Hand-over note after the visit to a contract food and drug laboratory.

They need a fluorescence detector for liquid chromatography, with separately chosen exciting and measured wavelengths. Their old detectors need a specialist whenever the light source or measuring cell is changed. We expect to build 600 a year.

**Measurement**
- Both wavelengths: 220 to 800 nm, in 1 nm steps, with a band no wider than 25 nm.
- Lit sample volume: 15 microlitres at most.
- Flow is about 1 ml a minute of water, methanol or acetonitrile. The cell must stay tight at 8 bar, and nothing in the sample's path may corrode or leach.

**Place**
- It stands in a closed stack, reachable only from front and rear. The bay is 305 mm wide and 230 mm high. Depth is 600 mm at most, not counting tubes and plugs.
- One person lifts it in: 15 kg at most.
- Room temperature is 10 to 35 °C.

**Connections**
- Sample inlet: 10-32 coned fitting on 1/16 inch tube.
- Mains: IEC 60320 C14, 100 to 240 V, 350 VA at most.
- Signals: RJ45, 9-pin RS-232, IEEE 488 and a header for two 10-way terminal plugs of 3.81 mm pitch.

**Service and safety**
- A laboratory technician changes the light source or the cell in ten minutes, with a screwdriver and no aligning.
- The light must go out before a finger can reach it.
- Leaks must be caught and led away from live parts.
- IEC 61010-1 applies.

**Money and maker**
- Works cost should be near 3,800 euros, with 80,000 euros for all tools together.
- The maker builds laboratory instruments from sheet metal and machined parts. Only two of its people can align optics, so alignment has to come from the parts.

**Design reasoning**

## What the wavelengths ask for

A range of 580 nm in 25 nm bands would take 24 filters on each side, and still give no 1 nm steps. So each side gets a turning grating between two fixed slits.

The source must cover the whole range. A deuterium and tungsten pair would need a changeover and two lamps to replace, so I take one xenon arc. At 80% supply efficiency, a 300 W lamp with 50 W for the electronics draws (300 + 50) / 0.8 = 438 W, over the limit. A 150 W lamp draws 250 W, and I rate the detector at 280 for margin.

## An arm of 80 mm, squeezed from both sides

With 1,200 lines a millimetre and an arm of 80 mm, one millimetre of slit passes at most 833 / 80 = 10.4 nm. A 2 mm slit therefore passes 20.8 nm. An arm of 60 mm would pass 27.8 nm, which is too wide.

A much longer arm doesn't fit the case. The cell lies 123 mm from the left side. Add 48 to the slit, 80 to the grating and 26 behind it, and the housing ends at 277 in a case of 284. An arm of 100 would end at 297.

Aberration-corrected concave gratings hold focus on the fixed slits, so there is no focusing to do.

## Lamp and cell at the front

The stack closes the sides and top, so lamp and cell both draw out forwards, the lamp at the left behind a door and the cell beside it. The excitation monochromator lies behind the cell. The emission monochromator is at the right, behind the keypad.

The emission side stands upright. Its lens makes a level image of the 11 mm channel, about as long as the channel itself. An upright monochromator has its 8 mm slit along that image; a lying one would take only 2 mm of it, a quarter of the light.

The excitation slits are 3.5 mm high. The relay lens reduces that to about 1 mm, which fits the channel.

## A channel of 13 microlitres

The channel is 1.1 x 1.1 x 11 mm, or 13.3 microlitres. Two clear windows, two black bars and two end windows of quartz are lapped and fused round it. Mirrors behind one side and one end return light that would be lost.

At 8 bar the 1.2 mm window sees about 0.8 x 1.1² / (2 x 1.2²) = 0.34 MPa, which is little for silica. The seal is the harder part: a 1 mm perfluoroelastomer gasket, squeezed to 0.8 by a clamp that seats on metal, so the screws don't set the squeeze.

The inlet tube is 316 steel with a 0.19 mm bore. It holds about 12 microlitres over 427 mm; a 0.5 mm bore would hold 84 and smear the peaks.

Leaks fall through a 7 mm drain under the cell, round two corners that stop room light, into a tray and hose below the floor.

## Heat and high voltage

The arc is struck with 20 kV. The lamp house is bored to 63 mm round the 12 mm anode, which leaves 25.5 mm of air. Lower down, eight ribs take up the arc's heat. A small fan draws an estimated 7 litres a second past them, and 150 W warms that air by 150 / (1.2 x 7) = 18 K. Ceramic spacers 10 mm high keep the heat from the optical bench. A thermal cut-out opens at 90 °C.

The lamp sits in a cartridge on two 3 mm pins, held by two captive screws. Only the last 1.5 mm of each pin fits closely, so the cartridge can't jam on its way in.

The door carries a magnet, 10.5 mm from a reed switch that closes within 13. An extra 2.5 mm there, 34 mm from the hinge, opens the door's edge by about 6 mm, too little for a finger.

## Turning a grating by one nanometre

A 0.9° stepper fixed straight to the grating would move about 26 nm a step. A sector of a 180-tooth gear on an 18-tooth pinion brings that to 2.6 nm, and quarter steps to 0.64. A spring keeps the teeth on one flank. Each drive counts from a home switch, and an erbium filter in the lamp's beam checks the scale.

## Where the tool money goes

A moulded case would eat the budget, so chassis and cover are folded from 1.5 mm sheet. The chassis has about 0.23 m² in floor, front and rear before its openings: 0.9 kg in aluminium, 2.7 kg in steel. Aluminium keeps the mass limit comfortable. The cover is steel, for stiffness.

Only the bezel earns a large mould, since it joins sloping console, bosses and service bay in one piece with 3 mm walls. Drip tray and anode cap take small moulds with draft.

Both monochromators use one housing, so one gravity die makes 1,200 castings a year. It asks for 2° of draft and stock on the milled faces. Lamp house and cell block are sawn from their own extrusions, then milled. The bench is laser-cut 8 mm plate.

Alignment comes from machining. Dowels place the housings on the cell block, and an ear on each slit keeps it square to its grating.

## What we buy

Lamp and its supply, 24 V supply, gratings, lenses, photomultiplier, photodiode, motors, bearings, fans, switches, display, hinges and latch are bought. Their holes and room are built into our parts.

## Order of assembly

1. Braze the tubes into the cell arm, cut its nest through their ends, fit the front plate and pour the light seal. Clamp in the fused cell and test it for leaks.
2. Build the lamp cartridge, and the lamp house with its lens and fan.
3. Mount cell block and lamp house on the bench, then the monochromator housings. The gratings go in once those are screwed on, before the lids.
4. Fit feet, fans, sockets and front to the chassis, then bench, tray, supplies and control board.
5. Lay the wiring, put in lamp and cell, hang the door and fit the cover.
6. Test earth, interlock and wavelength.

## Check against the brief

- **Width:** met, 292 mm over the cover screws.
- **Height:** met, 208 mm.
- **Depth:** met for the case, 524 mm from console to earth studs. To be checked with the drip cup, which may reach 600 - 524 = 76 mm in front of the console; the inlet tube ends 47 mm in front of it.
- **Mass:** met, 12.7 kg.
- **Wavelengths:** to be tested at 220 nm, since the plain silica lenses focus shorter there and may leave little light. The gratings reach 958 nm; the photomultiplier covers 200 to 900.
- **Steps of 1 nm:** met with quarter steps, 0.64 nm. Repeatability is to be tested.
- **Band:** met, 20.8 nm at the widest.
- **Lit volume:** met, 13.3 microlitres.
- **Tight at 8 bar:** to be tested on every cell.
- **Flow of 1 ml a minute:** met; water loses about 2.2 bar in the inlet tube, ahead of the cell.
- **Sample path:** not yet shown. 316 steel, fused silica and perfluoroelastomer suit it, but the gasket covers the braze round the tubes by only 0.1 mm. Its filler must be named and proved against corrosion and leaching.
- **Mains:** C14 inlet met, 350 VA to be tested. The 280 W stay within it only at a power factor of 280 / 350 = 0.8 or more, so the lamp supply must have power-factor correction. Both supplies take 100 to 240 V, but at 100 V the 3.15 A fuses ask for 280 / 315 = 0.89.
- **Inlet fitting and signal sockets:** met, all fitted.
- **Room of 10 to 35 °C:** to be tested with the lamp running.
- **Ten-minute change, no aligning:** to be tested. Two plugs and two screws free the lamp, three screws the cell. The time must include the hot lamp's cooling. The screwdriver alone is missed for the cell, since its inlet fitting needs a spanner. A finger-tight 10-32 fitting must replace it, which holds far more than 8 bar.
- **Light out before a finger enters:** to be tested at the lamp door, since a reed switch may let go later than it closes. Missed at the cell: its 30 mm opening has no switch, so the lamp must be switched off before the cell is drawn. A second switch, closed only by the seated cell and in series with the door's, must put the lamp out.
- **Leaks:** met for the cell, which drains under the floor; missed for the inlet fitting and the outlet tube's joint with its waste line, which hang in front of the case and drip there. They need a drip cup with a hose to waste, placed clear of the door's swing and the cell's way out.
- **IEC 61010-1:** to be tested.
- **Works cost and tools:** not costed. The shared casting and sheet case serve both, but parts, labour and tools must be added up before release.

These weak spots remain:
- The lamp has no adjustment, so the arc's place depends on the lamp maker, and on a lamp house that countersunk screws place without dowels. Dowels must place it and the cell block on the bench, and the light lost to the arc's tolerance must be worked out.
- The emission side has no order filter, so scattered light spoils readings at twice the exciting wavelength. It needs a removable 400 nm long-pass filter.
- The door must be shut to draw the cell.
- The open door has only 2.5° to spare before it meets the inlet tube. A stop must catch it first.

The model that follows still lacks the changes asked for above, and all of them must be made before its release.

design.py (build123d, millimetres) builds the pieces and their assembly, and ends with product, the parts list, where each made piece names the folder of its shop programs. Its other words: bodies: what moves as one, the first standing still; joins: how the copies of a body hold; joints: a tree, each at 0 in the pose drawn; stops: copies that meet at the end of a range; couples: gears, screws, belts and cables; followers: pushed along until they touch; springs: their two ends; order: each copy with the way it comes from, and how far; show: about six seconds of the product at work; bends: pressed aside as the other moves; part_of: the larger machine; yearly: how many are made in a year; spec: the ratings, loads, sizes and flows of such a product; harnesses: wires and cables with their ends, holds and runs, cut to length. Part 1 of 4:

FILE: design.py
"""HPLC fluorescence detector: xenon lamp, two grating monochromators,"""
from math import acos, asin, cos, degrees, dist, radians, sin, tan

from build123d import *


UP, DOWN, LEFT, RIGHT, FRONT, BACK = (0, 0, 1), (0, 0, -1), (-1, 0, 0), (1, 0, 0), (0, -1, 0), (0, 1, 0)
CUT = Mode.SUBTRACT
PITCH = {2: 0.4, 2.5: 0.45, 3: 0.5, 4: 0.7, 4.83: 0.794, 5: 0.8, 7: 0.75}
CLEAR = {2: 2.4, 3: 3.4, 4: 4.5}
CLINCH = {4: (5.4, 7.9), 5: (6.4, 8.7)}  # shank and body of the self-clinching nuts
STANDOFF_D, SUNK_D = 4.2, {3: 6.9, 4: 9.2}
DOWEL_BORE, DOWEL_FIT, DOWEL_DEPTH = 2.98, 3.05, 6  # tight and easy holes for 3 x 10 dowels

# Case
T, BEND = 1.5, 1.5  # sheet and its inside radius
WIDTH, DEPTH, SKIRT, TOP, RIM = 284, 445.5, 18, 208, 11.5
FLOOR = 20
DECK, REAR, WALL_TOP = FLOOR + T, DEPTH - 2, TOP - 3.5  # the chassis ends short of the cover's rim and bends
COVER_SCREWS, COVER_SCREW_Z = (69, 226, 383), 33.5
FEET = [(x, y) for x in (31, WIDTH - 31) for y in (57, 378)]
VENT_D, VENT_PITCH, VENT_COLUMN = 3.8, 5, 4.5

# Rear panel, as (x, z)
FAN_PITCH = 71.5
FANS = [(197, 151), (52.5, 151), (52.5, 67.5)]
FAN_RIVETS = [(x + i * FAN_PITCH / 2, z + j * FAN_PITCH / 2) for x, z in FANS for i in (-1, 1) for j in (-1, 1)]
INLET, SERIAL, COUPLER, BUS, TERMINAL = (195, 44), (170.5, 86), (214, 87), (256, 85), (251.4, 160)
INLET_EAR, SERIAL_EAR, COUPLER_EAR, BUS_EAR = 18, 12.5, 19, 23.4
REAR_STUDS, D_PITCH, BUS_PITCH = [(263.5, 125), (241, 61.5)], 2.77, 2.16

# On the floor, as (x, y)
EARTH, LAMP_EARTH = (160, 400), (42, 170)
LAMP_SUPPLY, DC_SUPPLY = (85, 315), (185, 320)
LAMP_SUPPLY_HOLES = [(i * 35, j * 65) for i in (-1, 1) for j in (-1, 1)]
DC_SUPPLY_HOLES = [(i * 31, j * 37) for i in (-1, 1) for j in (-1, 1)]
CARRIER_X, CARRIER_SCREWS = 274, [(264, 270), (264, 345), (264, 420)]
BENCH_T = 8
BENCH_TOP = DECK + BENCH_T
BENCH_SCREWS = [(22, 110), (160, 110), (36, 11), (160, 12)]
TRAY_X, TRAY_FLANGE = 123, 2.2
TRAY_SCREWS = [(TRAY_X - 11, 13), (TRAY_X + 11, 13)]
DRAIN = (TRAY_X, 50)
REED_SCREWS = [(57, 16.5), (73, 16.5)]  # 10.5 from the shut door's magnet, so the lamp is out before a finger fits the gap

# Bezel
WALL, FACE = 3, -9
BAY_X, CONSOLE_X, CONSOLE_TOP, CONSOLE_LOW, TILT = 150, 278, (-28, 206), 55, 14
CONSOLE_Y = CONSOLE_TOP[0] - (CONSOLE_TOP[1] - CONSOLE_LOW) * tan(radians(TILT))
GROOVE_Y, NOSE_Y, RIB_Y = -53, -48, -18.5
LAMP_BAY = (17, 96), (25, 194)
BEZEL_BOSSES = [(11.5, 85), (11.5, 185), (164, 44), (140, 185), (228, 44), (272, 196)]
COVER_HOOKS = (42, 119)
ROCKER, CATCH = (255.5, 44), (30.5, 29)

# Inside of the mains switch, about the rocker's pivot
ROCKER_TILT, STEM_W, STEM_L, WELL_H, WELL_FLOOR = 10, 5, 10, 9.4, -14.5
WELL_W = 2 * STEM_L * sin(radians(ROCKER_TILT)) + STEM_W * cos(radians(ROCKER_TILT))  # its walls stop the stem and hold the blade
BLADE_RIDGE, BLADE_SLOPE, PLUNGER_D = 12, 20, 3
PLUNGER_REACH = (BLADE_RIDGE * cos(radians(BLADE_SLOPE)) - PLUNGER_D / 2) / cos(radians(BLADE_SLOPE + ROCKER_TILT))  # to the centre of its round tip
CLICK_SEAT, CLICK_L, CLICK_FREE, CLICK_WIRE = 1, 7, 11, 0.4  # the plunger's spring

# Keypad, about the middle of its recess
PAD_W, PAD_H, PAD_DEPTH = 102, 127, 4
BOARD_T, SPACER_T, OVERLAY_T, EMBOSS = 1.6, 1.2, 0.28, 0.55  # a key clears its soldered switch by 0.2, and its film takes 5 N a mm
WINDOW_Y, WINDOW, PANE_LAP = 35, (70, 37.5), 5.5
KEY_W, KEY_H, KEY_DX, KEY_DY = 17, 11.5, 19.2, 14.2
KEY_GRID = {(row, column): ((column - 2) * KEY_DX, 1.8 - row * KEY_DY) for row in range(5) for column in range(5)}
ENTER = (KEY_GRID[3, 4][0], KEY_GRID[3, 4][1] - KEY_DY / 2)  # this key is two rows high
KEYS = {place: at for place, at in KEY_GRID.items() if place not in ((3, 4), (4, 4))}
KEY_SOCKET, DISPLAY_SOCKET = (0, -33.7), (0, WINDOW_Y + 12)
DISPLAY_SCREWS = [(i * 41, WINDOW_Y + j * 20.5) for i in (-1, 1) for j in (-1, 1)]

# Lamp door, shut, about its hinge axis
HINGE, DOOR_OPEN = (100, -14), 97
DOOR_FACE, DOOR_FLANGE, DOOR_EDGE, DOOR_WEB, DOOR_HOOD, DOOR_R = -6, 3, -82.5, -16.5, 38, 3
HINGE_L, HINGE_Z = 27, (40.5, 180)
HINGE_SIDES = list(zip(HINGE_Z, (-1, 1)))  # the two hinges face each other, so the door can't be lifted off
LEAF_SCREWS = [z - side * step for z, side in HINGE_SIDES for step in (1.5, 10.5)]
LEAF_X = -10
LATCH, LATCH_TAB, LATCH_L = (-75.5, 140), 1.5, 6
PAWL_Z = FACE + WALL - HINGE[1] - LATCH_TAB  # the pawl goes behind the bezel
MAGNET_SCREWS = [(-42, 43), (-26, 43)]

# Light path
BEAM_Z, ARC_XY, CELL_XY = 107, (52, 43), (123, 50)
ARC_FOOT = BENCH_TOP - BEAM_Z
ARM, SPREAD = 80, 24  # slit to grating; angle between the two arms
SLIT_W, SLIT_H, SLIT_T = 2, (3.5, 8), 0.5  # passes 20 nm; the image of the short slit fits the cell's channel
SLIT_D, SLIT_EAR, SLIT_EAR_D = 14, 7.5, 4  # the ear keeps it square to the grating
GRATING_Y = ARC_XY[1] + (CELL_XY[0] - ARC_XY[0]) / tan(radians(SPREAD))
EXCITATION_GAP, EMISSION_GAP = GRATING_Y - ARM - CELL_XY[1], 48  # from the cell to the two slits

# Monochromator, about the middle of the grating
MONO_RIM, MONO_FLOOR, MONO_SEAT, MONO_PAD, MONO_BOSS, MONO_STOCK = 20, -25, -26, -31, -40, 1.5
MONO_PARTING, SLIT_STOCK, MONO_LEAN = MONO_RIM + MONO_STOCK, 3, 2
MONO_SCREWS, MONO_DOWELS = [(-12, 11), (12, -11)], [(12, 11), (-12, -11)]
LID_SCREWS, LID_FOAM = [(-75.5, -24.7), (21.7, -24.7), (21.7, 43.7), (-63.5, 44.3)], (3, 0.6)  # the foam's thickness, and its oversize in the housing
MODULE, SECTOR_TEETH, PINION_TEETH, BACKLASH = 0.5, 180, 18, 0.04
GEAR_Z, GEAR_T, SECTOR, MESH = -23, 4, (139, 183), 166
SECTOR_BORE, PINION_BORE, PINION_T, BEARING_SEAT = 10, 4.98, 6, 12.99  # N7 for the 13 mm bearings
SECTOR_KEY = 3.2  # the dowel sets the sector within 0.6 degrees, which the home switch's slide takes up; the press fit holds it
SWING = (-SPREAD / 2 - 2, 24)  # from 2 degrees short of zero order to 958 nm
POST_D, SPRING_Z, SENSOR_EAR, CLIP_Z = 3, -16, 15, MONO_BOSS - 1.6
MONO_GROMMET, GROMMET_HOLE, GROMMET_WELL, CLIP_GROOVE, GRATING = (10, 32), 8, 13, 0.75, (6, 25)
SPRING_D, SPRING_WIRE, SPRING_FREE = 4.5, 0.5, 22.5  # pulls 2.2 N at home and 5.4 N at the far stop
SWITCH_GAP, SWITCH_EAR, SWITCH_T, LEVER_HINGE = 8.7, 4.75, 6.4, (-8.6, 7.6, 3.2)
SWITCH_HOLE = 3.6  # the switch slides 0.8 each way, and is set to trip 0.4 before the stop

# Lamp cartridge and lamp block, about the arc
SEAT_Y, PLATE_Y, PLATE_Z, PLATE_STEP = -31, -37, (-35, 59), (26, 3)
EAR_X, EAR_Z, THUMB_Z, PIN_Z = 23.5, (-4, 28), 18, 3.5
INSULATOR_T, FOOT_T, CAP_H, CAP_Y = 7.5, 5.5, 18.5, (-44, 12)
LAMP_GUIDE, LAMP_STUD, FERRULE_D, PIN_BORE, PIN_FIT, PIN_DEPTH, LUG_Y = 12.2, 4.1, 6, 3, 3.1, 7, -51
PIN_PROFILE = [(0.4, 14), (1, 11.5), (1, 4), (1.515, 1.5), (1.515, 0.5 - PIN_DEPTH), (1.3, -PIN_DEPTH)]  # only the last 1.5 fits the plate, so it can't jam
UPPER_SCREWS, LOWER_SCREWS, CAP_SCREWS = ([(-x, y), (x, y)] for x, y in ((20, -46.5), (20, -34.3), (18.5, -27)))
HANDLE_Z, HANDLE_OUT, HANDLE_D, HANDLE_R, HANDLE_TAP = (-25, 45), 14.5, 5, 7.5, 5
NUT_H, TAB_T, TAB_L, PLUG_L = 3.2, 0.8, 15, (42, 24)  # each tab lies between two nuts, which are tightened against each other
BLOCK_TOP, FIN_X, FIN_Y, FIN_LOW = 58, (36, 41), -49.7, -55
CHIMNEY, ANODE_ROOM, MOUTH = 31, 63, 34  # 25 of air and of ceramic round the anode for the 20 kV that strikes the arc; the cathode stays near earth
RIB_R, RIB_T, RIB_PITCH, RIB_TOP, PORT_BOSS = 19, 2, 23, 22, 36  # the ribs take the arc's heat and end 26 from the anode
LAMP_LIFT, LAMP_BLOCK_SCREWS = 10, [(-29.5, -25.5), (34, -22), (-6, 36.5)]  # ceramic spacers keep the heat from bench and cell
LAMP_FOOT = ARC_FOOT + LAMP_LIFT
PORT, CONDENSER, CUTOUT_Z, BOND = 36, 43, -47, (-16, -40)
LENS_STOP, LAMP_PORT, BARREL_SEAT, CUTOUT_SCREWS = CONDENSER - PORT + 5.7, 20, (28, 5), (CUTOUT_Z - 12, CUTOUT_Z + 12)
BARREL_PROFILE = [(12.55, -4.5), (13.6, -4.5), (14.03, -4), (14.03, 0), (15, 0), (15, 16), (11.5, 16), (11.5, 50), (10, 50), (10, LENS_STOP), (12.55, LENS_STOP)]
LAMP_FAN_Z, LAMP_FAN_T, LAMP_FAN_PITCH, FAN_PORT = 36, 28, 32, (36, 11)  # it draws 7 litres a second up the ribs, which warm by 18 K
LAMP_FAN_SCREWS = [(i * LAMP_FAN_PITCH / 2, LAMP_FAN_Z + j * LAMP_FAN_PITCH / 2) for i in (-1, 1) for j in (-1, 1)]
WHEEL_R, WHEEL_MOTOR, WHEEL_Y = 26, 78, 82
WHEEL_D, WHEEL_T, WHEEL_HUB, FILTER_SEAT = 66, 2.5, (12, 5), (10.1, 1)
WHEEL_SCREWS = [(-WHEEL_R - 6, 68), (-WHEEL_R + 6, 68)]
STOP_R, STOP_ANGLE, PIN_ANGLE = 12, 90, -25  # the wheel finds its home against a stop, with the shutter in the beam

# Flow cell, about the middle of its channel
CHANNEL, CELL_L, CELL_H, QUARTZ_T, PORT_W = 1.1, 11, 4, 1.2, 0.5  # 13.3 microlitres
CELL_W = CHANNEL + 2 * QUARTZ_T
MIRROR_Z, MIRROR_T = (-1, CELL_H / 2), 0.5  # the mirrors end above the arm's nest
GASKET_T, SQUEEZED = 1, 0.8
CELL_SEAT, PORT_Y = -CELL_H / 2 - SQUEEZED, (CELL_L - PORT_W) / 2
NEST, ARM_TOP = (CELL_W + 0.1, CELL_L + 2 * QUARTZ_T + 0.2), CELL_SEAT + 1.6
CELL_FRONT, CELL_BACK, CELL_FLANGE, CELL_SPIGOT = -71, -60.5, -47, -39
CELL_BOSS, CELL_BORE, CELL_BORE_Z, CELL_BORE_END, LEAD_IN = ((-18.5, 22), (-27, 19)), 30, -4, 12, 1.5
CELL_ROUND, SPIGOT_D, TUBE_WAY, TUBE_SLOT, TUBE_Z = 2, CELL_BORE - 0.1, CELL_FRONT + 3, ((-4.5, 4.5), (-50, -9)), (-12.5, -15.5)
ARM_BOTTOM, ARM_FLANGE, PORT_D, CLAMP_STEP, CLAMP_TOP = CELL_SEAT - 5, (4, 6.5), 1.65, 2.3, 5  # the clamp's rim holds the pad and stays clear of the quartz
LENS_BORE, LIGHT_BORE, DIODE_BORE, SPLITTER, SPLITTER_POCKET = 12.1, 10, (15, 6), 10, (10.1, 15.2, 2.6)
DRAIN_BORE, DRAIN_TRAP = (7, -15), (8, 4)  # leaks leave round two corners, which keep the room's light out
CELL_SCREWS = [(-12.5, 12), (-12.5, -20), (11.5, -20)]
CELL_GRIP, CELL_THREAD, CELL_HEAD, CELL_SLOT = CELL_FLANGE - CELL_FRONT, 6, (5.5, 7), (1.2, 2)
ARM_SCREWS, CLAMP_SCREWS = [(-5.5, 3), (1.5, 3)], [(-5.5, -4), (-5.5, 4)]
CELL_BLOCK_TOP, SPLITTER_Y, RELAY_Y, COLLECTOR_X = 17, 42, 15, 22
CELL_BLOCK_SCREWS, SHIELD_SCREWS = [(12, -15), (-10, 48), (36, 18)], [(-13, -20), (-13, 5)]
SHIELD_X, SHIELD_GROMMET = 96.5, (23, 181)
TUBE_D, INLET_BORE, OUTLET_BORE = 1.59, 0.19, 0.5  # 1/16 inch HPLC tubing
# Corners of the capillaries, each with its bend radius
INLET_PATH = [((0, -PORT_Y, CELL_SEAT), 0), ((0, -PORT_Y, TUBE_Z[0]), 4), ((0, -65.5, TUBE_Z[0]), 4), ((0, -65.5, -49), 4), ((2, -100, -49), 10),
              ((4, -118, -30), 10), ((-13, -190, -30), 32), ((-11, -190, 45), 32), ((6, -125, 45), 32), ((7, -125, -4), 12), ((2, -163, -25), 0)]
OUTLET_PATH = [((0, PORT_Y, CELL_SEAT), 0), ((0, PORT_Y, TUBE_Z[1]), 4), ((0, -62, TUBE_Z[1]), 4), ((0, -62, -52.5), 4), ((12, -100, -52.5), 10),
               ((14, -120, -29), 10), ((4, -201, -29), 38), ((4, -201, 56), 38), ((17, -117, 56), 38), ((20, -117, -34), 42),
               ((21, -204, -36), 42), ((22, -204, 58), 40), ((24, -116, 58), 40), ((24, -116, -5), 0)]

# Control board, from its lower rear corner
BOARD_L, BOARD_H, BOARD_Y, BOARD_Z, BOARD_LIFT = 190, 148, 441, 48, 10
BOARD_HOLES = [(x, y) for x in (22, 104, 185) for y in (5, 74, 143)]
JACK = (173, 86)  # pin 1 of the network jack
PLUGS = {  # reference, JST series, place of pin 1, and the net of each pin
    "supply": ("J1", "VH", 113, 9, "VIN GND"), "fans": ("J2", "PH", 32, 9, "+24V GND +24V GND +24V GND +24V GND"),
    "excitation": ("J3", "XH", 118, 26, "M0_A2 M0_A1 M0_B1 M0_B2 HOME0 GND"), "emission": ("J4", "XH", 144, 26, "M1_A2 M1_A1 M1_B1 M1_B2 HOME1 GND -"),
    "filter": ("J5", "XH", 170, 26, "M2_A2 M2_A1 M2_B1 M2_B2"), "interlock": ("J6", "XH", 170, 10, "+5V INTERLOCK"), "lamp": ("J7", "PH", 60, 24, "INTERLOCK ENABLE LIT GND"),
    "photomultiplier": ("J8", "PH", 164, 134, "+5V GND GAIN ANODE GND"), "photodiode": ("J9", "PH", 152, 134, "DIODE GND"),
    "keys": ("J10", "PH", 76, 134, "ROW0 ROW1 ROW2 ROW3 ROW4 COL0 COL1 COL2 COL3 COL4"), "display": ("J11", "PH", 114, 134, "+3V3 GND LCD_RST LCD_SDA LCD_DC LCD_SCK LCD_CS"),
    "serial": ("J12", "PH", 15, 64, "LINE_OUT LINE_IN GND"),
}


def square(pitch):
    return [(i * pitch / 2, j * pitch / 2) for i in (-1, 1) for j in (-1, 1)]


def at(x, y, z, way=UP, along=None):
    """A place whose own z points along way, and its x along along."""
    return Plane((x, y, z), x_dir=along, z_dir=way).location


def polar(radius, angle):
    return radius * cos(radians(angle)), radius * sin(radians(angle))


def point(place, x=0, y=0, z=0):
    return tuple((place * Pos(x, y, z)).position)


def heading(place, way, length=1):
    return [round(v * length, 6) for v in (Rot(*place.orientation) * Pos(*way)).position]


CONSOLE = at((BAY_X + 1 + CONSOLE_X) / 2, *CONSOLE_TOP, (0, -cos(radians(TILT)), sin(radians(TILT))), RIGHT)
KEYPAD = CONSOLE * Pos(0, -78.3, -PAD_DEPTH)
DOOR = Pos(*HINGE) * Rot(Z=DOOR_OPEN)
MAINS_SWITCH = at(ROCKER[0], GROOVE_Y, ROCKER[1], FRONT, RIGHT)
ROCKER_OFF = MAINS_SWITCH * Rot(Y=-ROCKER_TILT)
PLUNGER = ROCKER_OFF * Pos(0, 0, CLICK_SEAT - CLICK_L)
ARC, CELL = Pos(*ARC_XY, BEAM_Z), Pos(*CELL_XY, BEAM_Z)
OBLIQUE = Rot(Z=-SPREAD)  # y along the lamp's beam
BEAM = ARC * OBLIQUE
EXCITATION = at(CELL_XY[0], GRATING_Y, BEAM_Z, UP, BACK)
EMISSION = CELL * at(EMISSION_GAP + ARM, 0, 0, FRONT, RIGHT)
MONOS = (EXCITATION, EMISSION)
CELL_SLIT = at(-ARM, 0, 0, LEFT, FRONT)
OUTER_SLIT = OBLIQUE * CELL_SLIT
MOTOR_XY = polar(MODULE * (SECTOR_TEETH + PINION_TEETH) / 2, MESH)
MOTOR_SCREWS = [(MOTOR_XY[0] + i * 13, MOTOR_XY[1] + j * 13) for i in (-1, 1) for j in (-1, 1)]
HOME_EDGE, END_EDGE = SECTOR[0] + SWING[0], SECTOR[1] + SWING[1]
HOME_POST = point(Rot(Z=HOME_EDGE), 40, -POST_D / 2)[:2]
END_POST = point(Rot(Z=END_EDGE), 30, POST_D / 2)[:2]
SPRING_POST, SECTOR_DOWEL = polar(18, 172), polar(9.5, sum(SECTOR) / 2)
SPRING_L = round(dist(HOME_POST, SPRING_POST) + POST_D, 2)  # inside its hooks
HOME_SWITCH = Rot(Z=HOME_EDGE) * Pos(24, -SWITCH_GAP, MONO_SEAT)
SWITCH_SCREWS, SWITCH_SEAT = [point(HOME_SWITCH, x)[:2] for x in (-SWITCH_EAR, SWITCH_EAR)], (24, point(HOME_SWITCH, 0, 2.2)[:2])
WHEEL, COOLER = BEAM * at(-WHEEL_R, WHEEL_MOTOR, 0, BACK, RIGHT), BEAM * at(0, PORT + LAMP_FAN_T, LAMP_FAN_Z, FRONT, RIGHT)
MONO_HOLES, DOWEL_HOLES = ([CELL.inverse() * mono * at(-ARM, y, z, RIGHT) for mono in MONOS for y, z in holes] for holes in (MONO_SCREWS, MONO_DOWELS))
WHEEL_PORTS, WHEEL_PIN = [polar(WHEEL_R, angle) for angle in (0, 90, 180)], polar(STOP_R, PIN_ANGLE)
STOP_WIDE = degrees(2 * asin((STANDOFF_D + POST_D) / 4 / STOP_R))
WHEEL_SWING = (STOP_ANGLE - PIN_ANGLE + STOP_WIDE - 360, STOP_ANGLE - PIN_ANGLE - STOP_WIDE)
CATHODE_Z, ANODE_Z = PLATE_Z[0] - FOOT_T - NUT_H - TAB_T, 67 + NUT_H
CATHODE_TAB, ANODE_TAB, BOND_SEAT = ARC * at(0, 0, CATHODE_Z, UP, FRONT), BEAM * Pos(0, 0, ANODE_Z), BEAM * at(BOND[0], PORT, BOND[1], BACK, LEFT)
BENCH_WHEEL_SCREWS = [point(BEAM, x, y)[:2] for x, y in WHEEL_SCREWS]
BLOCK_SCREWS = [point(place, x, y)[:2] for place, holes in ((ARC, LAMP_BLOCK_SCREWS), (CELL, CELL_BLOCK_SCREWS)) for x, y in holes]
BOARD = at(CARRIER_X - BOARD_LIFT, BOARD_Y, BOARD_Z, LEFT, FRONT)


def block(xs, ys, zs, mode=Mode.ADD):
    with Locations((xs[0], ys[0], zs[0])):
        Box(xs[1] - xs[0], ys[1] - ys[0], zs[1] - zs[0], align=Align.MIN, mode=mode)


def rod(d, length, *places, mode=Mode.ADD):
    """Cylinders that stand on the places."""
    with Locations(*places):
        Cylinder(d / 2, length, align=(Align.CENTER, Align.CENTER, Align.MIN), mode=mode)


def bore(d, depth, *places):
    with Locations(*places):
        Cylinder(d / 2, depth, align=(Align.CENTER, Align.CENTER, Align.MAX), mode=CUT)


def tapped(d, depth, *places):
    """A blind thread, with the tap drill three pitches deeper."""
    bore(d, depth, *places)
    bore(d - PITCH[d], depth + 3 * PITCH[d], *places)


def fold(plane, length, *corners):
    """Bent sheet, from the corners of its middle line."""
    with BuildSketch(plane) as section:
        with BuildLine():
            FilletPolyline(*corners, radius=BEND + T / 2)
        trace(line_width=T)
    extrude(section.sketch, amount=length, dir=plane.z_dir)


def prism(xs, ys, zs, r, mode=Mode.ADD, draft=0):
    """A block with rounded upright corners."""
    with BuildSketch(Plane.XY.offset(zs[0])) as outline:
        with Locations((sum(xs) / 2, sum(ys) / 2)):
            RectangleRounded(xs[1] - xs[0], ys[1] - ys[0], r)
    extrude(outline.sketch, amount=zs[1] - zs[0], taper=draft, mode=mode)


def forward(xs, zs, back, front, r=0, draft=0, mode=Mode.ADD):
    """A block that is drawn from y = back to y = front."""
    with BuildSketch(Plane.XZ.offset(-back)) as outline:
        with Locations((sum(xs) / 2, sum(zs) / 2)):
            RectangleRounded(xs[1] - xs[0], zs[1] - zs[0], r) if r else Rectangle(xs[1] - xs[0], zs[1] - zs[0])
    extrude(outline.sketch, amount=back - front, taper=draft, mode=mode)


def about(middle, size):
    return middle - size / 2, middle + size / 2


def vents(x, columns, low, high):
    """Staggered columns of vent holes."""
    rows = range(int((high - low) / VENT_PITCH) + 1)
    holes = [(x + i * VENT_COLUMN, low + (j + i % 2 / 2) * VENT_PITCH) for i in columns for j in rows]
    return [hole for hole in holes if hole[1] <= high]


FAN_VENTS = [hole for (x, low), (_, high) in ((FANS[0], FANS[0]), (FANS[2], FANS[1])) for hole in vents(x, range(-8, 9), low - 37.5, high + 37.5)
             if min(dist(hole, rivet) for rivet in FAN_RIVETS) > 8.5 and abs(hole[0] - x) + max(hole[1] - high, low - hole[1]) < 61]
DOOR_VENTS = vents(-60.5, range(-3, 0), 46, 123.5) + vents(-60.5, range(3), 46, 166) + vents(-60.5, range(3, 9), 51, 166)


# ---- Case

def make_chassis():
    with BuildPart() as chassis:
        fold(Plane.YZ.offset(3 * T), WIDTH - 6 * T, (T / 2, WALL_TOP), (T / 2, FLOOR + T / 2), (REAR - T / 2, FLOOR + T / 2), (REAR - T / 2, WALL_TOP))
        fold(Plane.XZ.offset(6 - REAR), REAR - 12, (1.5 * T, 46), (1.5 * T, FLOOR + T / 2), (WIDTH - 1.5 * T, FLOOR + T / 2), (WIDTH - 1.5 * T, 46))
        bore(CLINCH[4][0], WIDTH, *[at(WIDTH, y, COVER_SCREW_Z, RIGHT) for y in COVER_SCREWS])
        # floor
        bore(CLINCH[5][0], T, *[(x, y, DECK) for x, y in FEET])
        bore(CLEAR[4], T, *[(x, y, DECK) for x, y in BENCH_SCREWS + TRAY_SCREWS + CARRIER_SCREWS])
        bore(CLEAR[4], T, *[(LAMP_SUPPLY[0] + x, LAMP_SUPPLY[1] + y, DECK) for x, y in LAMP_SUPPLY_HOLES])
        bore(CLEAR[3], T, *[(DC_SUPPLY[0] + x, DC_SUPPLY[1] + y, DECK) for x, y in DC_SUPPLY_HOLES])
        bore(4, T, (*EARTH, DECK), (*LAMP_EARTH, DECK))
        bore(10, T, (*DRAIN, DECK))
        # front wall: windows for lamp, cell, keypad and rocker
        for xs, zs in (((17, 106), (28, 197)), ((106, 149), (76, 130)), ((165, 260), (64, 190)), ((238, 273), (32, 56))):
            forward(xs, zs, T, 0, mode=CUT)
        bore(CLEAR[4], T, *[at(x, 0, z, FRONT) for x, z in BEZEL_BOSSES])
        # rear panel; the inlet's cut-out is that of IEC 60320 C14
        with BuildSketch(Plane.XZ.offset(-REAR)):
            for place, size in ((INLET, (27.5, 32)), (SERIAL, (18.5, 11)), (COUPLER, (17, 23)), (BUS, (16, 39)), (TERMINAL, (23, 42))):
                with Locations(place):
                    Rectangle(*size)
            ears = [(x + side * ear, z) for (x, z), ear in ((INLET, INLET_EAR), (SERIAL, SERIAL_EAR), (COUPLER, COUPLER_EAR)) for side in (-1, 1)]
            for d, places in ((5.2, FAN_RIVETS), (4, REAR_STUDS), (CLEAR[3], ears + [(BUS[0], BUS[1] + side * BUS_EAR) for side in (-1, 1)])):
                with Locations(*places):
                    Circle(d / 2)
        extrude(amount=T, mode=CUT)
        bore(VENT_D, T, *[at(x, REAR, z, BACK) for x, z in FAN_VENTS])
    return chassis.part


def make_cover():
    corner, back, gap = T + BEND, DEPTH - T - BEND, 0.3
    with BuildPart() as cover:
        fold(Plane.XZ.offset(-back), back - 0.5, (T / 2, SKIRT), (T / 2, TOP - T / 2), (WIDTH - T / 2, TOP - T / 2), (WIDTH - T / 2, SKIRT))
        fold(Plane.YZ.offset(corner + gap), WIDTH - 2 * (corner + gap), (back - 2, TOP - T / 2), (DEPTH - T / 2, TOP - T / 2), (DEPTH - T / 2, TOP - RIM))
        for side, tip in ((T / 2, RIM), (WIDTH - T / 2, WIDTH - RIM)):
            fold(Plane.XY.offset(SKIRT), TOP - SKIRT - corner - gap, (side, back - 2), (side, DEPTH - T / 2), (tip, DEPTH - T / 2))
        with BuildSketch(Plane.XZ.offset(-DEPTH)):  # mitres of the rear rim
            with Locations(Location((corner + 4, TOP - corner - 4), -45), Location((WIDTH - corner - 4, TOP - corner - 4), 45)):
                Rectangle(16, gap * 2 ** 0.5)
        extrude(amount=T, mode=CUT)
        bore(CLEAR[4], WIDTH, *[at(WIDTH, y, COVER_SCREW_Z, RIGHT) for y in COVER_SCREWS])
    return cover.part


def bezel_shell(inset):
    """The bezel's outside, or with an inset its inside: side view and plan cut with each other."""
    side = [(9, TOP + 0.6), CONSOLE_TOP, (CONSOLE_Y, CONSOLE_LOW), (GROOVE_Y, 54), (GROOVE_Y, 35), (CONSOLE_Y, 31), (CONSOLE_Y, SKIRT + 1.1), (9, SKIRT - 0.15)]
    plan = [(-0.15, 9), (0.15, FACE), (BAY_X, FACE), (BAY_X + 1.2, -78), (CONSOLE_X - 1, -78), (WIDTH + 0.8, 9)]
    with BuildPart() as shell:
        for plane, corners, mode in ((Plane.YZ, side, Mode.ADD), (Plane.XY, plan, Mode.INTERSECT)):
            with BuildSketch(plane):
                Polygon(*corners, align=None)
                if inset:
                    offset(amount=-inset, kind=Kind.INTERSECTION)
            extrude(amount=300, both=True, mode=mode)
        split(bisect_by=Plane.XZ)
        if not inset:
            fillet([e for e in shell.edges() if e.center().Y < -0.1 and not e.is_interior], 1.5)
    return shell.part


def bezel_outside():
    with BuildPart() as outside:
        add(bezel_shell(0))
        root = FACE + 1
        forward((6, LAMP_BAY[0][0]), (SKIRT + 0.5, 202.8), root, RIB_Y, draft=1.5)
        forward((6, BAY_X + 2), (199, 202.8), root, RIB_Y, draft=1.5)
        forward((6, LAMP_BAY[0][0]), (SKIRT + 0.5, 75), root, NOSE_Y, draft=1.5)  # nose that carries the catch
        forward((6, 49), (21, 37), root, NOSE_Y, draft=1.5)
        forward((45, 49), (SKIRT + 0.5, 30), root, NOSE_Y, draft=1.5)
        for xs in ((46, 122), (140, BAY_X + 2)):  # sill, with a gap for the capillaries
            forward(xs, (SKIRT + 0.5, 21.7), root, RIB_Y, draft=1.5)
    return outside.part


def bezel_inside():
    """The room that the mould's core forms."""
    with BuildPart() as inside:
        add(bezel_shell(WALL))
        root = FACE + WALL + 1
        forward((8.2, 14.8), (22, 200), root, RIB_Y + 2.3, draft=1.5)
        forward((8.2, 14.8), (22, 72.5), root, NOSE_Y + 2.3, draft=1.5)
        forward((LAMP_BAY[0][0], 46), (LAMP_BAY[1][0], 38.5), root, NOSE_Y + 2.5, draft=1.5)
        with BuildSketch(Plane(KEYPAD).offset(-2.5)):  # wall behind the keypad's recess
            RectangleRounded(PAD_W + 4, PAD_H + 4, 3)
        extrude(amount=PAD_DEPTH + 1, taper=-TILT - 2, mode=CUT)
        for x, z in BEZEL_BOSSES:
            with BuildSketch(Plane.XZ):
                with Locations((x, z)):
                    Circle(4.5)
            extrude(amount=-CONSOLE_Y, taper=-0.6, mode=CUT)
        for x, z in BEZEL_BOSSES:  # holes for the inserts, cored down to the wall
            deep = {11.5: -RIB_Y - 2.3, 140: -FACE - 2, 164: -GROOVE_Y - WALL, 228: -GROOVE_Y - WALL, 272: -CONSOLE_TOP[0] - 1}[x]
            rod(5, 6, at(x, 0, z, FRONT))
            with Locations(at(x, -6, z, FRONT)):
                Cone(2.5, 2.5 - (deep - 6) * tan(radians(0.6)), deep - 6, align=(Align.CENTER, Align.CENTER, Align.MIN))
    return inside.part


def make_bezel():
    back = FACE + WALL
    with BuildPart() as bezel:
        add(bezel_outside())
        add(bezel_inside(), mode=CUT)
        with BuildSketch(Plane(KEYPAD)):
            RectangleRounded(PAD_W + 0.6, PAD_H + 0.6, 1)
        extrude(amount=PAD_DEPTH + 1, taper=-TILT - 2, mode=CUT)
        for width, low, high in ((92, WINDOW_Y - 27.5, WINDOW_Y + 25), (34, KEY_SOCKET[1] - 8, KEY_SOCKET[1] + 6)):
            (x, y0, z0), (_, y1, z1) = point(KEYPAD, 0, low), point(KEYPAD, 0, high)
            forward(about(x, width), (z0, z1), y1 + 4, y0 - 1, r=1, mode=CUT)
        with BuildSketch(Plane.XZ.offset(-back)):
            with Locations((sum(LAMP_BAY[0]) / 2, sum(LAMP_BAY[1]) / 2)):
                Rectangle(LAMP_BAY[0][1] - LAMP_BAY[0][0], LAMP_BAY[1][1] - LAMP_BAY[1][0])
            with Locations((LAMP_BAY[0][0], LATCH[1])):  # keeper for the latch's pawl
                RectangleRounded(4.6, 16, 2, mode=CUT)
            with Locations((CELL_XY[0] + sum(CELL_BOSS[0]) / 2, BEAM_Z + sum(CELL_BOSS[1]) / 2)):
                RectangleRounded(42, 47.5, 5)
            with Locations(*[(x, 203.8) for x in COVER_HOOKS]):
                Rectangle(25.5, 2)
            with Locations(*[(HINGE[0], z) for z in LEAF_SCREWS]):
                Circle(CLEAR[3] / 2)
        extrude(amount=WALL, mode=CUT)
        with Locations(*[at(x, FACE, 202.8, FRONT) for x in COVER_HOOKS]):
            Cone(2.3, 2.5, 10, align=(Align.CENTER, Align.CENTER, Align.MIN), mode=CUT)
        forward(about(ROCKER[0], 28.2), about(ROCKER[1], 11.2), GROOVE_Y + WALL, GROOVE_Y, mode=CUT)
        forward(about(CATCH[0], 22.2), about(CATCH[1], 5.6), NOSE_Y + 2.5, NOSE_Y, mode=CUT)
    return bezel.part


def make_board_carrier():
    with BuildPart() as carrier:
        fold(Plane.XZ.offset(-BOARD_Y + 10), BOARD_L - 6, (258, DECK + T / 2), (CARRIER_X - T / 2, DECK + T / 2), (CARRIER_X - T / 2, BOARD_Z + BOARD_H + 2))
        bore(CLINCH[4][0], T, *[(x, y, DECK + T) for x, y in CARRIER_SCREWS])
        rod(STANDOFF_D, T, *[BOARD * Pos(x, y, -BOARD_LIFT) for x, y in BOARD_HOLES], mode=CUT)
    return carrier.part


def tray_room():
    with BuildPart() as room:
        with BuildSketch(Plane.XY.offset(FLOOR)):
            with Locations((0, 41)):
                RectangleRounded(30, 30, 3)
        extrude(amount=-14.2, taper=2)
    return room.part


def make_drip_tray():
    with BuildPart() as tray:
        prism((-19, 19), (7, 60), (FLOOR - TRAY_FLANGE, FLOOR), 4)
        with BuildSketch(Plane.XY.offset(FLOOR)):
            with Locations((0, 41)):
                RectangleRounded(34, 34, 5)
        extrude(amount=-16.2, taper=2)
        with Locations(at(0, 26, 8, FRONT)):  # spigot for hose of 6 bore
            Cone(3.5, 3.2, 16, align=(Align.CENTER, Align.CENTER, Align.MIN))
        add(tray_room(), mode=CUT)
        with Locations(at(0, 28, 8, FRONT)):
            Cone(1.8, 2.05, 18, align=(Align.CENTER, Align.CENTER, Align.MIN), mode=CUT)
        bore(CLEAR[4], TRAY_FLANGE, *[(x - TRAY_X, y, FLOOR) for x, y in TRAY_SCREWS])
    return tray.part


def make_tube_bracket():
    with BuildPart() as bracket:
        with BuildSketch():
            with Locations((0, -5)):
                RectangleRounded(32, 48, 2)
            with Locations((-6, -28)):  # slot and eye that guide the waste line
                SlotOverall(24, 5, rotation=90, mode=CUT)
            with Locations((6, -22), *[(x - TRAY_X, y) for x, y in TRAY_SCREWS]):
                Circle(CLEAR[4] / 2, mode=CUT)
        extrude(amount=T)
    return bracket.part


# ---- Keypad

def pad_layer(grow, thickness, margin):
    with BuildSketch() as outline:
        RectangleRounded(PAD_W + grow, PAD_H + grow, 1.5)
        with Locations((0, WINDOW_Y)):
            RectangleRounded(WINDOW[0] + margin, WINDOW[1] + margin, 1.5, mode=CUT)
    extrude(outline.sketch, amount=thickness)


def key_pads(z, inset):
    """The embossed keys, standing on z."""
    with BuildSketch(Plane.XY.offset(z)) as pads:
        with Locations(*KEYS.values()):
            RectangleRounded(KEY_W - inset, KEY_H - inset, 1.5 - inset / 2)
        with Locations(ENTER):
            RectangleRounded(KEY_W - inset, KEY_H + KEY_DY - inset, 1.5 - inset / 2)
    return extrude(pads.sketch, amount=EMBOSS, taper=30, mode=Mode.PRIVATE)


def make_key_board():
    with BuildPart() as board:
        pad_layer(0, BOARD_T, 1)
    return board.part


def make_key_spacer():
    with BuildPart() as spacer:
        pad_layer(0, SPACER_T, PANE_LAP + 0.5)
        with BuildSketch():
            with Locations(*KEYS.values(), ENTER):
                RectangleRounded(13, 9, 1.5)
        extrude(amount=SPACER_T, mode=CUT)
    return spacer.part


def make_pane():  # closes the window against spills; its rim lies between board and overlay
    with BuildPart() as pane:
        prism(about(0, WINDOW[0] + PANE_LAP), about(WINDOW_Y, WINDOW[1] + PANE_LAP), (0, SPACER_T), 1.5)
    return pane.part


def make_overlay():
    with BuildPart() as overlay:
        pad_layer(1.6, OVERLAY_T, 0)
        add(key_pads(OVERLAY_T, 0))
        add(key_pads(0, 1.2 * OVERLAY_T), mode=CUT)
    return overlay.part


# ---- Lamp door

def make_door():
    face, hood = DOOR_FACE + T / 2, DOOR_HOOD
    with BuildPart() as door:
        fold(Plane.XY.offset(20), 178, (DOOR_EDGE, face), (DOOR_WEB - T / 2, face), (DOOR_WEB - T / 2, DOOR_FLANGE + T / 2), (-5.5, DOOR_FLANGE + T / 2))
        for zs in ((20, 26), (193.5, 198)):  # the hinge flange goes into the bay
            block((DOOR_WEB - T - BEND, 0), (DOOR_FACE, 5), zs, CUT)
        block((DOOR_EDGE, -48.5), (DOOR_FACE, 0), (20, hood + T + BEND), CUT)
        block((-51.5, -48.5), (DOOR_FACE, 0), (hood, hood + 4), CUT)
        fold(Plane.YZ.offset(DOOR_EDGE + 3), 28, (face, hood + 5), (face, hood + T / 2), (-31, hood + T / 2))  # hood over the nose
        fold(Plane.XZ.offset(11), 20, (DOOR_EDGE + 5, hood + T / 2), (DOOR_EDGE + T / 2, hood + T / 2), (DOOR_EDGE + T / 2, 74))
        corners = door.edges().filter_by(Axis.Y).group_by(Axis.Z)
        fillet([corners[end].sort_by(Axis.X)[0] for end in (0, -1)], DOOR_R)
        bore(10, T, at(LATCH[0], DOOR_FACE, LATCH[1], FRONT))
        bore(STANDOFF_D, T, *[at(x, DOOR_FACE, z, FRONT) for x, z in MAGNET_SCREWS])
        bore(CLEAR[3], T, *[at(LEAF_X, DOOR_FLANGE, z, FRONT) for z in LEAF_SCREWS])
        bore(VENT_D, T, *[at(x, DOOR_FACE, z, FRONT) for x, z in DOOR_VENTS])
    return door.part


def make_latch_bracket():
    with BuildPart() as bracket:
        fold(Plane.YZ.offset(-6.5), 15.5, (DOOR_FACE + T, 11), (LATCH_TAB + T / 2, 11), (LATCH_TAB + T / 2, -13))
        fillet(bracket.edges().filter_by(Axis.Y).group_by(Axis.Z)[0], 2)
        bore(7, T, at(0, LATCH_TAB, 0, FRONT))
    return bracket.part


# ---- Optical bench

def make_bench():
    with BuildPart() as bench:
        prism((12, 172), (3, 135), (0, BENCH_T), 5)
        bore(12, BENCH_T, (*FEET[0], BENCH_T))
        bore(8, BENCH_T, (*DRAIN, BENCH_T))
        bore(4, BENCH_T, *[(x, y, BENCH_T) for x, y in BENCH_SCREWS + TRAY_SCREWS + BENCH_WHEEL_SCREWS])
        bore(3, BENCH_T, *[(x, y, BENCH_T) for x, y in REED_SCREWS])
        with Locations(*[at(x, y, 0, DOWN) for x, y in BLOCK_SCREWS]):
            CounterSinkHole(CLEAR[4] / 2, SUNK_D[4] / 2, BENCH_T, 90)
    return bench.part


def lamp_block_section():
    left, right = ((x, (PORT - x * sin(radians(SPREAD))) / cos(radians(SPREAD))) for x in (-6, FIN_X[1]))
    with BuildSketch() as section:
        Polygon((-35, SEAT_Y), (FIN_X[0], SEAT_Y), (FIN_X[0], FIN_Y), (FIN_X[1], FIN_Y), right, left, (-35, 16), align=None)
        fillet([v for v in section.vertices() if v.Y > 5], 2)
        Circle(CHIMNEY, mode=CUT)
        with Locations((0, SEAT_Y / 2)):
            Rectangle(MOUTH, -SEAT_Y, mode=CUT)
        for count, side in ((5, 1), (3, -1)):
            with Locations(*[OBLIQUE * Rot(Z=side * (PORT_BOSS + n * RIB_PITCH)) * Pos(0, CHIMNEY - 6) for n in range(1, count + 1)]):
                Rectangle(RIB_T, 14)
        Polygon((0, 0), *[polar(CHIMNEY + 2, 90 - SPREAD + n * PORT_BOSS / 3) for n in (-3, -1, 1, 3)], align=None)
        Circle(RIB_R, mode=CUT)
    return section.sketch


def make_lamp_block():
    with BuildPart() as lamp_block:
        with BuildSketch(Plane.XY.offset(LAMP_FOOT)):
            add(lamp_block_section())
        extrude(amount=BLOCK_TOP - LAMP_FOOT)
        block(FIN_X, (FIN_Y, SEAT_Y), (LAMP_FOOT, FIN_LOW), CUT)  # the fin is the land for the door's gasket
        fillet([e for e in lamp_block.edges().filter_by(Axis.X) if e.center().X > FIN_X[0] and (e.center().Y < FIN_Y + 1 or e.is_interior)], 5)
        bore(ANODE_ROOM, BLOCK_TOP - RIB_TOP, (0, 0, BLOCK_TOP))
        tapped(4, 6.5, *[at(x, SEAT_Y, THUMB_Z, FRONT) for x in (-EAR_X, EAR_X)])
        for d, depth in ((PIN_BORE, PIN_DEPTH), (PIN_BORE - 0.2, PIN_DEPTH + 1)):
            bore(d, depth, *[at(x, SEAT_Y, PIN_Z, FRONT) for x in (-EAR_X, EAR_X)])
        tapped(4, 10, *[at(x, y, LAMP_FOOT, DOWN) for x, y in LAMP_BLOCK_SCREWS])
        for size, z in ((BARREL_SEAT, 0), ((LAMP_PORT, PORT - RIB_R + 4), 0), (FAN_PORT, LAMP_FAN_Z)):
            bore(*size, OBLIQUE * at(0, PORT, z, BACK))
        tapped(3, 6, *[OBLIQUE * at(0, PORT, z, BACK) for z in CUTOUT_SCREWS])
        tapped(3, FAN_PORT[1], *[OBLIQUE * at(x, PORT, z, BACK) for x, z in LAMP_FAN_SCREWS])
        tapped(4, 8, OBLIQUE * at(BOND[0], PORT, BOND[1], BACK))
    return lamp_block.part


def make_guide_pin():
    with BuildPart() as pin:
        with BuildSketch(Plane.XZ):
            Polygon((0, -PIN_DEPTH), *PIN_PROFILE[::-1], (0, PIN_PROFILE[0][1]), align=None)
        revolve()
    return pin.part


def make_condenser_barrel():  # holds the lens, and shuts the beam in as far as the wheel
    with BuildPart() as barrel:
        with BuildSketch(Plane.XZ):
            Polygon(*BARREL_PROFILE, align=None)
        revolve()
    return barrel.part


def cell_block_section():
    with BuildSketch() as section:
        Polygon((-22, CELL_FLANGE), (22, CELL_FLANGE), (22, -22), (EMISSION_GAP, -22), (EMISSION_GAP, 32), (22, 32), (22, EXCITATION_GAP), (-22, EXCITATION_GAP), align=None)
        fillet([v for v in section.vertices() if v.X == 22 and abs(v.Y) < 40], 3)
    return section.sketch


def make_cell_block():
    with BuildPart() as cell_block:
        with BuildSketch(Plane.XY.offset(ARC_FOOT)):
            add(cell_block_section())
        extrude(amount=CELL_BLOCK_TOP - ARC_FOOT)
        with Locations(at(0, CELL_FLANGE, CELL_BORE_Z, FRONT)):
            CounterSinkHole(CELL_BORE / 2, CELL_BORE / 2 + LEAD_IN, CELL_BORE_END - CELL_FLANGE, 90)
        tapped(4, 8, *[at(x, CELL_FLANGE, z, FRONT) for x, z in CELL_SCREWS])
        for face, reach, seat in ((at(0, EXCITATION_GAP, 0, BACK), EXCITATION_GAP, RELAY_Y), (at(EMISSION_GAP, 0, 0, RIGHT), EMISSION_GAP, COLLECTOR_X)):
            bore(LENS_BORE, reach - seat, face)
            bore(LIGHT_BORE, reach - 5, face)
        tapped(4, 8, *MONO_HOLES)
        for d, depth in ((DOWEL_BORE, DOWEL_DEPTH), (DOWEL_BORE - 0.2, DOWEL_DEPTH + 1)):
            bore(d, depth, *DOWEL_HOLES)
        bore(*DIODE_BORE, (0, SPLITTER_Y, CELL_BLOCK_TOP))
        prism(about(0, SPLITTER_POCKET[0]), about(SPLITTER_Y, SPLITTER_POCKET[1]), (-SPLITTER / 2, CELL_BLOCK_TOP), SPLITTER_POCKET[2], CUT)
        tapped(3, 6, *[(x, y, CELL_BLOCK_TOP) for x, y in SHIELD_SCREWS])
        tapped(4, 10, *[at(x, y, ARC_FOOT, DOWN) for x, y in CELL_BLOCK_SCREWS])
        bore(DRAIN_BORE[0], -ARC_FOOT - 10, at(0, DRAIN_BORE[1], ARC_FOOT, DOWN))
        with BuildSketch(Plane.XY.offset(ARC_FOOT)):
            SlotCenterPoint((0, DRAIN_BORE[1] / 2), (0, 0), DRAIN_TRAP[0])
        extrude(amount=DRAIN_TRAP[1], mode=CUT)
    return cell_block.part


def make_lamp_shield():
    foot, wall = BEAM_Z + CELL_BLOCK_TOP + T / 2, SHIELD_X + T / 2
    with BuildPart() as shield:
        fold(Plane.XZ.offset(-64), 60, (117, foot), (wall, foot), (wall, 200), (10, 200))
        bore(CLEAR[3], T, *[CELL * Pos(x, y, CELL_BLOCK_TOP + T) for x, y in SHIELD_SCREWS])
        bore(14, T, at(SHIELD_X, *SHIELD_GROMMET, LEFT))
    return shield.part

def make_wheel_bracket():
    foot = ARC_FOOT + T / 2
    with BuildPart() as bracket:
        fold(Plane.YZ.offset(-WHEEL_R - 12), 24, (61, foot), (WHEEL_MOTOR + T / 2, foot), (WHEEL_MOTOR + T / 2, 12))
        bore(CLEAR[4], T, *[(x, y, foot + T / 2) for x, y in WHEEL_SCREWS])
        bore(15.3, T, at(-WHEEL_R, WHEEL_MOTOR, 0, FRONT))
        bore(STANDOFF_D, T, at(-WHEEL_R, WHEEL_MOTOR, -STOP_R, FRONT))
        bore(CLEAR[2], T, *[at(-WHEEL_R + x, WHEEL_MOTOR, z, FRONT) for x in (-8, 8) for z in (-8, 8)])
    return bracket.part


def make_filter_wheel():  # open, order filter, erbium glass and shutter
    (hub, step), top = WHEEL_HUB, WHEEL_HUB[1] + WHEEL_T
    with BuildPart() as wheel:
        rod(hub, step, (0, 0, 0))
        rod(WHEEL_D, WHEEL_T, (0, 0, step))
        bore(4, top, (0, 0, top))
        bore(8, WHEEL_T, *[(x, y, top) for x, y in WHEEL_PORTS])
        bore(*FILTER_SEAT, *[(x, y, top) for x, y in WHEEL_PORTS[1:]])
        bore(POST_D, WHEEL_T, (*WHEEL_PIN, top))
        bore(3, hub / 2, at(0, -hub / 2, step / 2, FRONT))
    return wheel.part


# ---- Monochromator, used twice: lying for the excitation, standing for the emission

def mono_outline(front, inset, r):
    """The housing in plan, its two slit walls at front from the grating."""
    side = 48 - inset
    with BuildSketch() as outline:
        Polygon((-front, inset - 29), (26 - inset, inset - 29), (26 - inset, side), ((side * sin(radians(SPREAD)) - front) / cos(radians(SPREAD)), side),
                (-front, front * tan(radians(SPREAD / 2))), align=None)
        fillet(outline.vertices(), r)
    return outline.sketch


def mono_room():
    with BuildPart() as room:
        with BuildSketch(Plane.XY.offset(MONO_PARTING)):
            add(mono_outline(ARM - 5.5, 5, 7))
        extrude(amount=MONO_FLOOR - MONO_PARTING, taper=MONO_LEAN)
        fillet(room.faces().sort_by(Axis.Z)[0].edges(), 3)
    return room.part


def make_mono_casting():
    with BuildPart() as casting:
        with BuildSketch(Plane.XY.offset(MONO_PARTING)):
            add(mono_outline(ARM + SLIT_STOCK, 0, 4.5))
        extrude(amount=MONO_FLOOR - 5 - MONO_PARTING, taper=MONO_LEAN)
        fillet(casting.faces().sort_by(Axis.Z)[0].edges(), 2)
        add(mono_room(), mode=CUT)
        with BuildSketch(Plane.XY.offset(MONO_FLOOR - 5)):
            with Locations(MOTOR_XY):
                RectangleRounded(38, 38, 4)
        extrude(amount=MONO_PAD - MONO_STOCK - MONO_FLOOR + 5, taper=10)
        with BuildSketch(Plane.XY.offset(MONO_FLOOR - 5)):
            Circle(12)
        extrude(amount=MONO_BOSS - MONO_STOCK - MONO_FLOOR + 5, taper=5)
        fillet([e for e in casting.edges().filter_by_position(Axis.Z, *about(MONO_FLOOR - 5, 0.1)) if e.is_interior], 2)
    return casting.part


def make_mono_housing():
    with BuildPart() as housing:
        add(make_mono_casting())
        for face in (Pos(0, 0, MONO_RIM), at(0, 0, MONO_BOSS, DOWN), CELL_SLIT, OUTER_SLIT):
            split(bisect_by=Plane(face), keep=Keep.BOTTOM)
        bore(56, 5, (*MOTOR_XY, MONO_PAD))
        with BuildSketch(Plane.XY.offset(SPRING_Z)):  # flat for the heads of the fixing screws
            with Locations((10 - ARM, 0)):
                SlotCenterToCenter(32, 10, rotation=90)
        extrude(amount=40, mode=CUT)
        bore(10, 10, CELL_SLIT, OUTER_SLIT)
        bore(SLIT_D + 0.1, SLIT_T, CELL_SLIT, OUTER_SLIT)
        bore(SLIT_EAR_D + 0.1, SLIT_T, *[slit * Pos(SLIT_EAR, 0) for slit in (CELL_SLIT, OUTER_SLIT)])
        for d, holes in ((CLEAR[4], MONO_SCREWS), (DOWEL_FIT, MONO_DOWELS)):
            bore(d, 10, *[at(-ARM, y, z, LEFT) for y, z in holes])
        bore(3, 9, *[OBLIQUE * at(-ARM, 0, z, LEFT) for z in (-SENSOR_EAR, SENSOR_EAR)])
        tapped(3, 7, *[(x, y, MONO_RIM) for x, y in LID_SCREWS])
        rod(18, 3, (0, 0, MONO_SEAT), mode=CUT)
        rod(SWITCH_SEAT[0], 3, (*SWITCH_SEAT[1], MONO_SEAT), mode=CUT)
        rod(GROMMET_WELL, 8, (*MONO_GROMMET, MONO_FLOOR - 5 + T), mode=CUT)
        rod(7, 3, *[(x, y, MONO_SEAT) for x, y in MOTOR_SCREWS], mode=CUT)
        for d, places in ((BEARING_SEAT, [(0, 0)]), (22.1, [MOTOR_XY]), (CLEAR[3], MOTOR_SCREWS), (SWITCH_HOLE, SWITCH_SCREWS), (POST_D, [HOME_POST, END_POST]), (GROMMET_HOLE, [MONO_GROMMET])):
            bore(d, 20, *[(x, y, MONO_FLOOR + 2) for x, y in places])
    return housing.part


def make_mono_lid():
    with BuildPart() as lid:
        extrude(mono_outline(ARM - 0.2, -0.5, 3), amount=T)
        bore(CLEAR[3], T, *[(x, y, T) for x, y in LID_SCREWS])
    return lid.part


def make_lid_foam():  # a plug behind the lid's joint, which traps what light gets under it
    thick, over = LID_FOAM
    with BuildPart() as foam:
        extrude(mono_outline(ARM - 5.5 + over, 5 - over, 7 + over), amount=-thick)
    return foam.part


def make_slit(height=SLIT_H[1]):
    with BuildPart() as slit:
        with BuildSketch():
            Circle(SLIT_D / 2)
            with Locations((SLIT_EAR, 0)):
                Circle(SLIT_EAR_D / 2)
            Rectangle(SLIT_W, height, mode=CUT)
        extrude(amount=-SLIT_T)
    return slit.part


def gear_outline(teeth, numbers):
    """Draws the involute teeth with these numbers, from gap to gap; tooth 0 lies on x."""
    pitch = MODULE * teeth / 2
    base, root, tip = pitch * cos(radians(20)), pitch - 1.25 * MODULE, pitch + MODULE

    def half(r):
        angle = acos(min(1, base / r))
        return 90 / teeth + degrees(tan(radians(20)) - radians(20) - tan(angle) + angle - BACKLASH / 2 / pitch)

    for n in numbers:
        middle = 360 * n / teeth
        for side in (-1, 1):
            ThreePointArc(*[polar(r, middle + side * half(r)) for r in (root, pitch, tip)])
            Line(polar(root, middle + side * half(root)), polar(root, middle + side * 180 / teeth))
        Line(polar(tip, middle - half(tip)), polar(tip, middle + half(tip)))
    return root


def make_sector_blank():
    tip = MODULE * (SECTOR_TEETH / 2 + 1)
    with BuildPart() as blank:
        with BuildSketch():
            with BuildLine():
                CenterArc((0, 0), tip, SECTOR[0], SECTOR[1] - SECTOR[0])
                Polyline(polar(tip, SECTOR[0]), (0, 0), polar(tip, SECTOR[1]))
            make_face()
            Circle(11)
        extrude(amount=GEAR_T)
    return blank.part


def make_sector():
    with BuildPart() as sector:
        with BuildSketch():
            with BuildLine():
                root = gear_outline(SECTOR_TEETH, range((SECTOR[0] + 1) // 2, (SECTOR[1] + 1) // 2))
                Polyline(polar(root, SECTOR[0]), (0, 0), polar(root, SECTOR[1]))
            make_face()
            Circle(11)
        extrude(amount=GEAR_T)
        bore(SECTOR_BORE, GEAR_T, (0, 0, GEAR_T))
        bore(POST_D, GEAR_T, (*SPRING_POST, GEAR_T))
        bore(SECTOR_KEY, GEAR_T, (*SECTOR_DOWEL, GEAR_T))
    return sector.part


def make_pinion():
    with BuildPart() as pinion:
        with BuildSketch():
            with BuildLine():
                gear_outline(PINION_TEETH, range(PINION_TEETH))
            make_face()
        extrude(amount=PINION_T)
        bore(PINION_BORE, PINION_T, (0, 0, PINION_T))
    return pinion.part


def spindle_profile():
    """(radius, z) from the lower end up: clip groove, journal, collar, gear seat and head."""
    clip, head, journal = CLIP_Z, GEAR_Z + GEAR_T, 2.995
    return [(2.6, clip - 3), (journal, clip - 2.6), (journal, clip - CLIP_GROOVE), (2.5, clip - CLIP_GROOVE), (2.5, clip), (journal, clip), (journal, MONO_SEAT + 1),
            (4, MONO_SEAT + 1), (4, GEAR_Z), (4.7, GEAR_Z), (5.015, GEAR_Z + 0.4), (5.015, head), (14, head), (14, GRATING[1] / 2)]


def make_spindle():
    profile = spindle_profile()
    with BuildPart() as spindle:
        with BuildSketch(Plane.XZ):
            Polygon((0, profile[0][1]), *profile, (0, profile[-1][1]), align=None)
        revolve()
        block((-15, GRATING[0]), (-15, 15), about(0, GRATING[1]), CUT)  # seat that puts the grating's face on the axis
        bore(DOWEL_BORE, GRATING[1], (*SECTOR_DOWEL, -GRATING[1] / 2))  # keys the sector to that seat
    return spindle.part
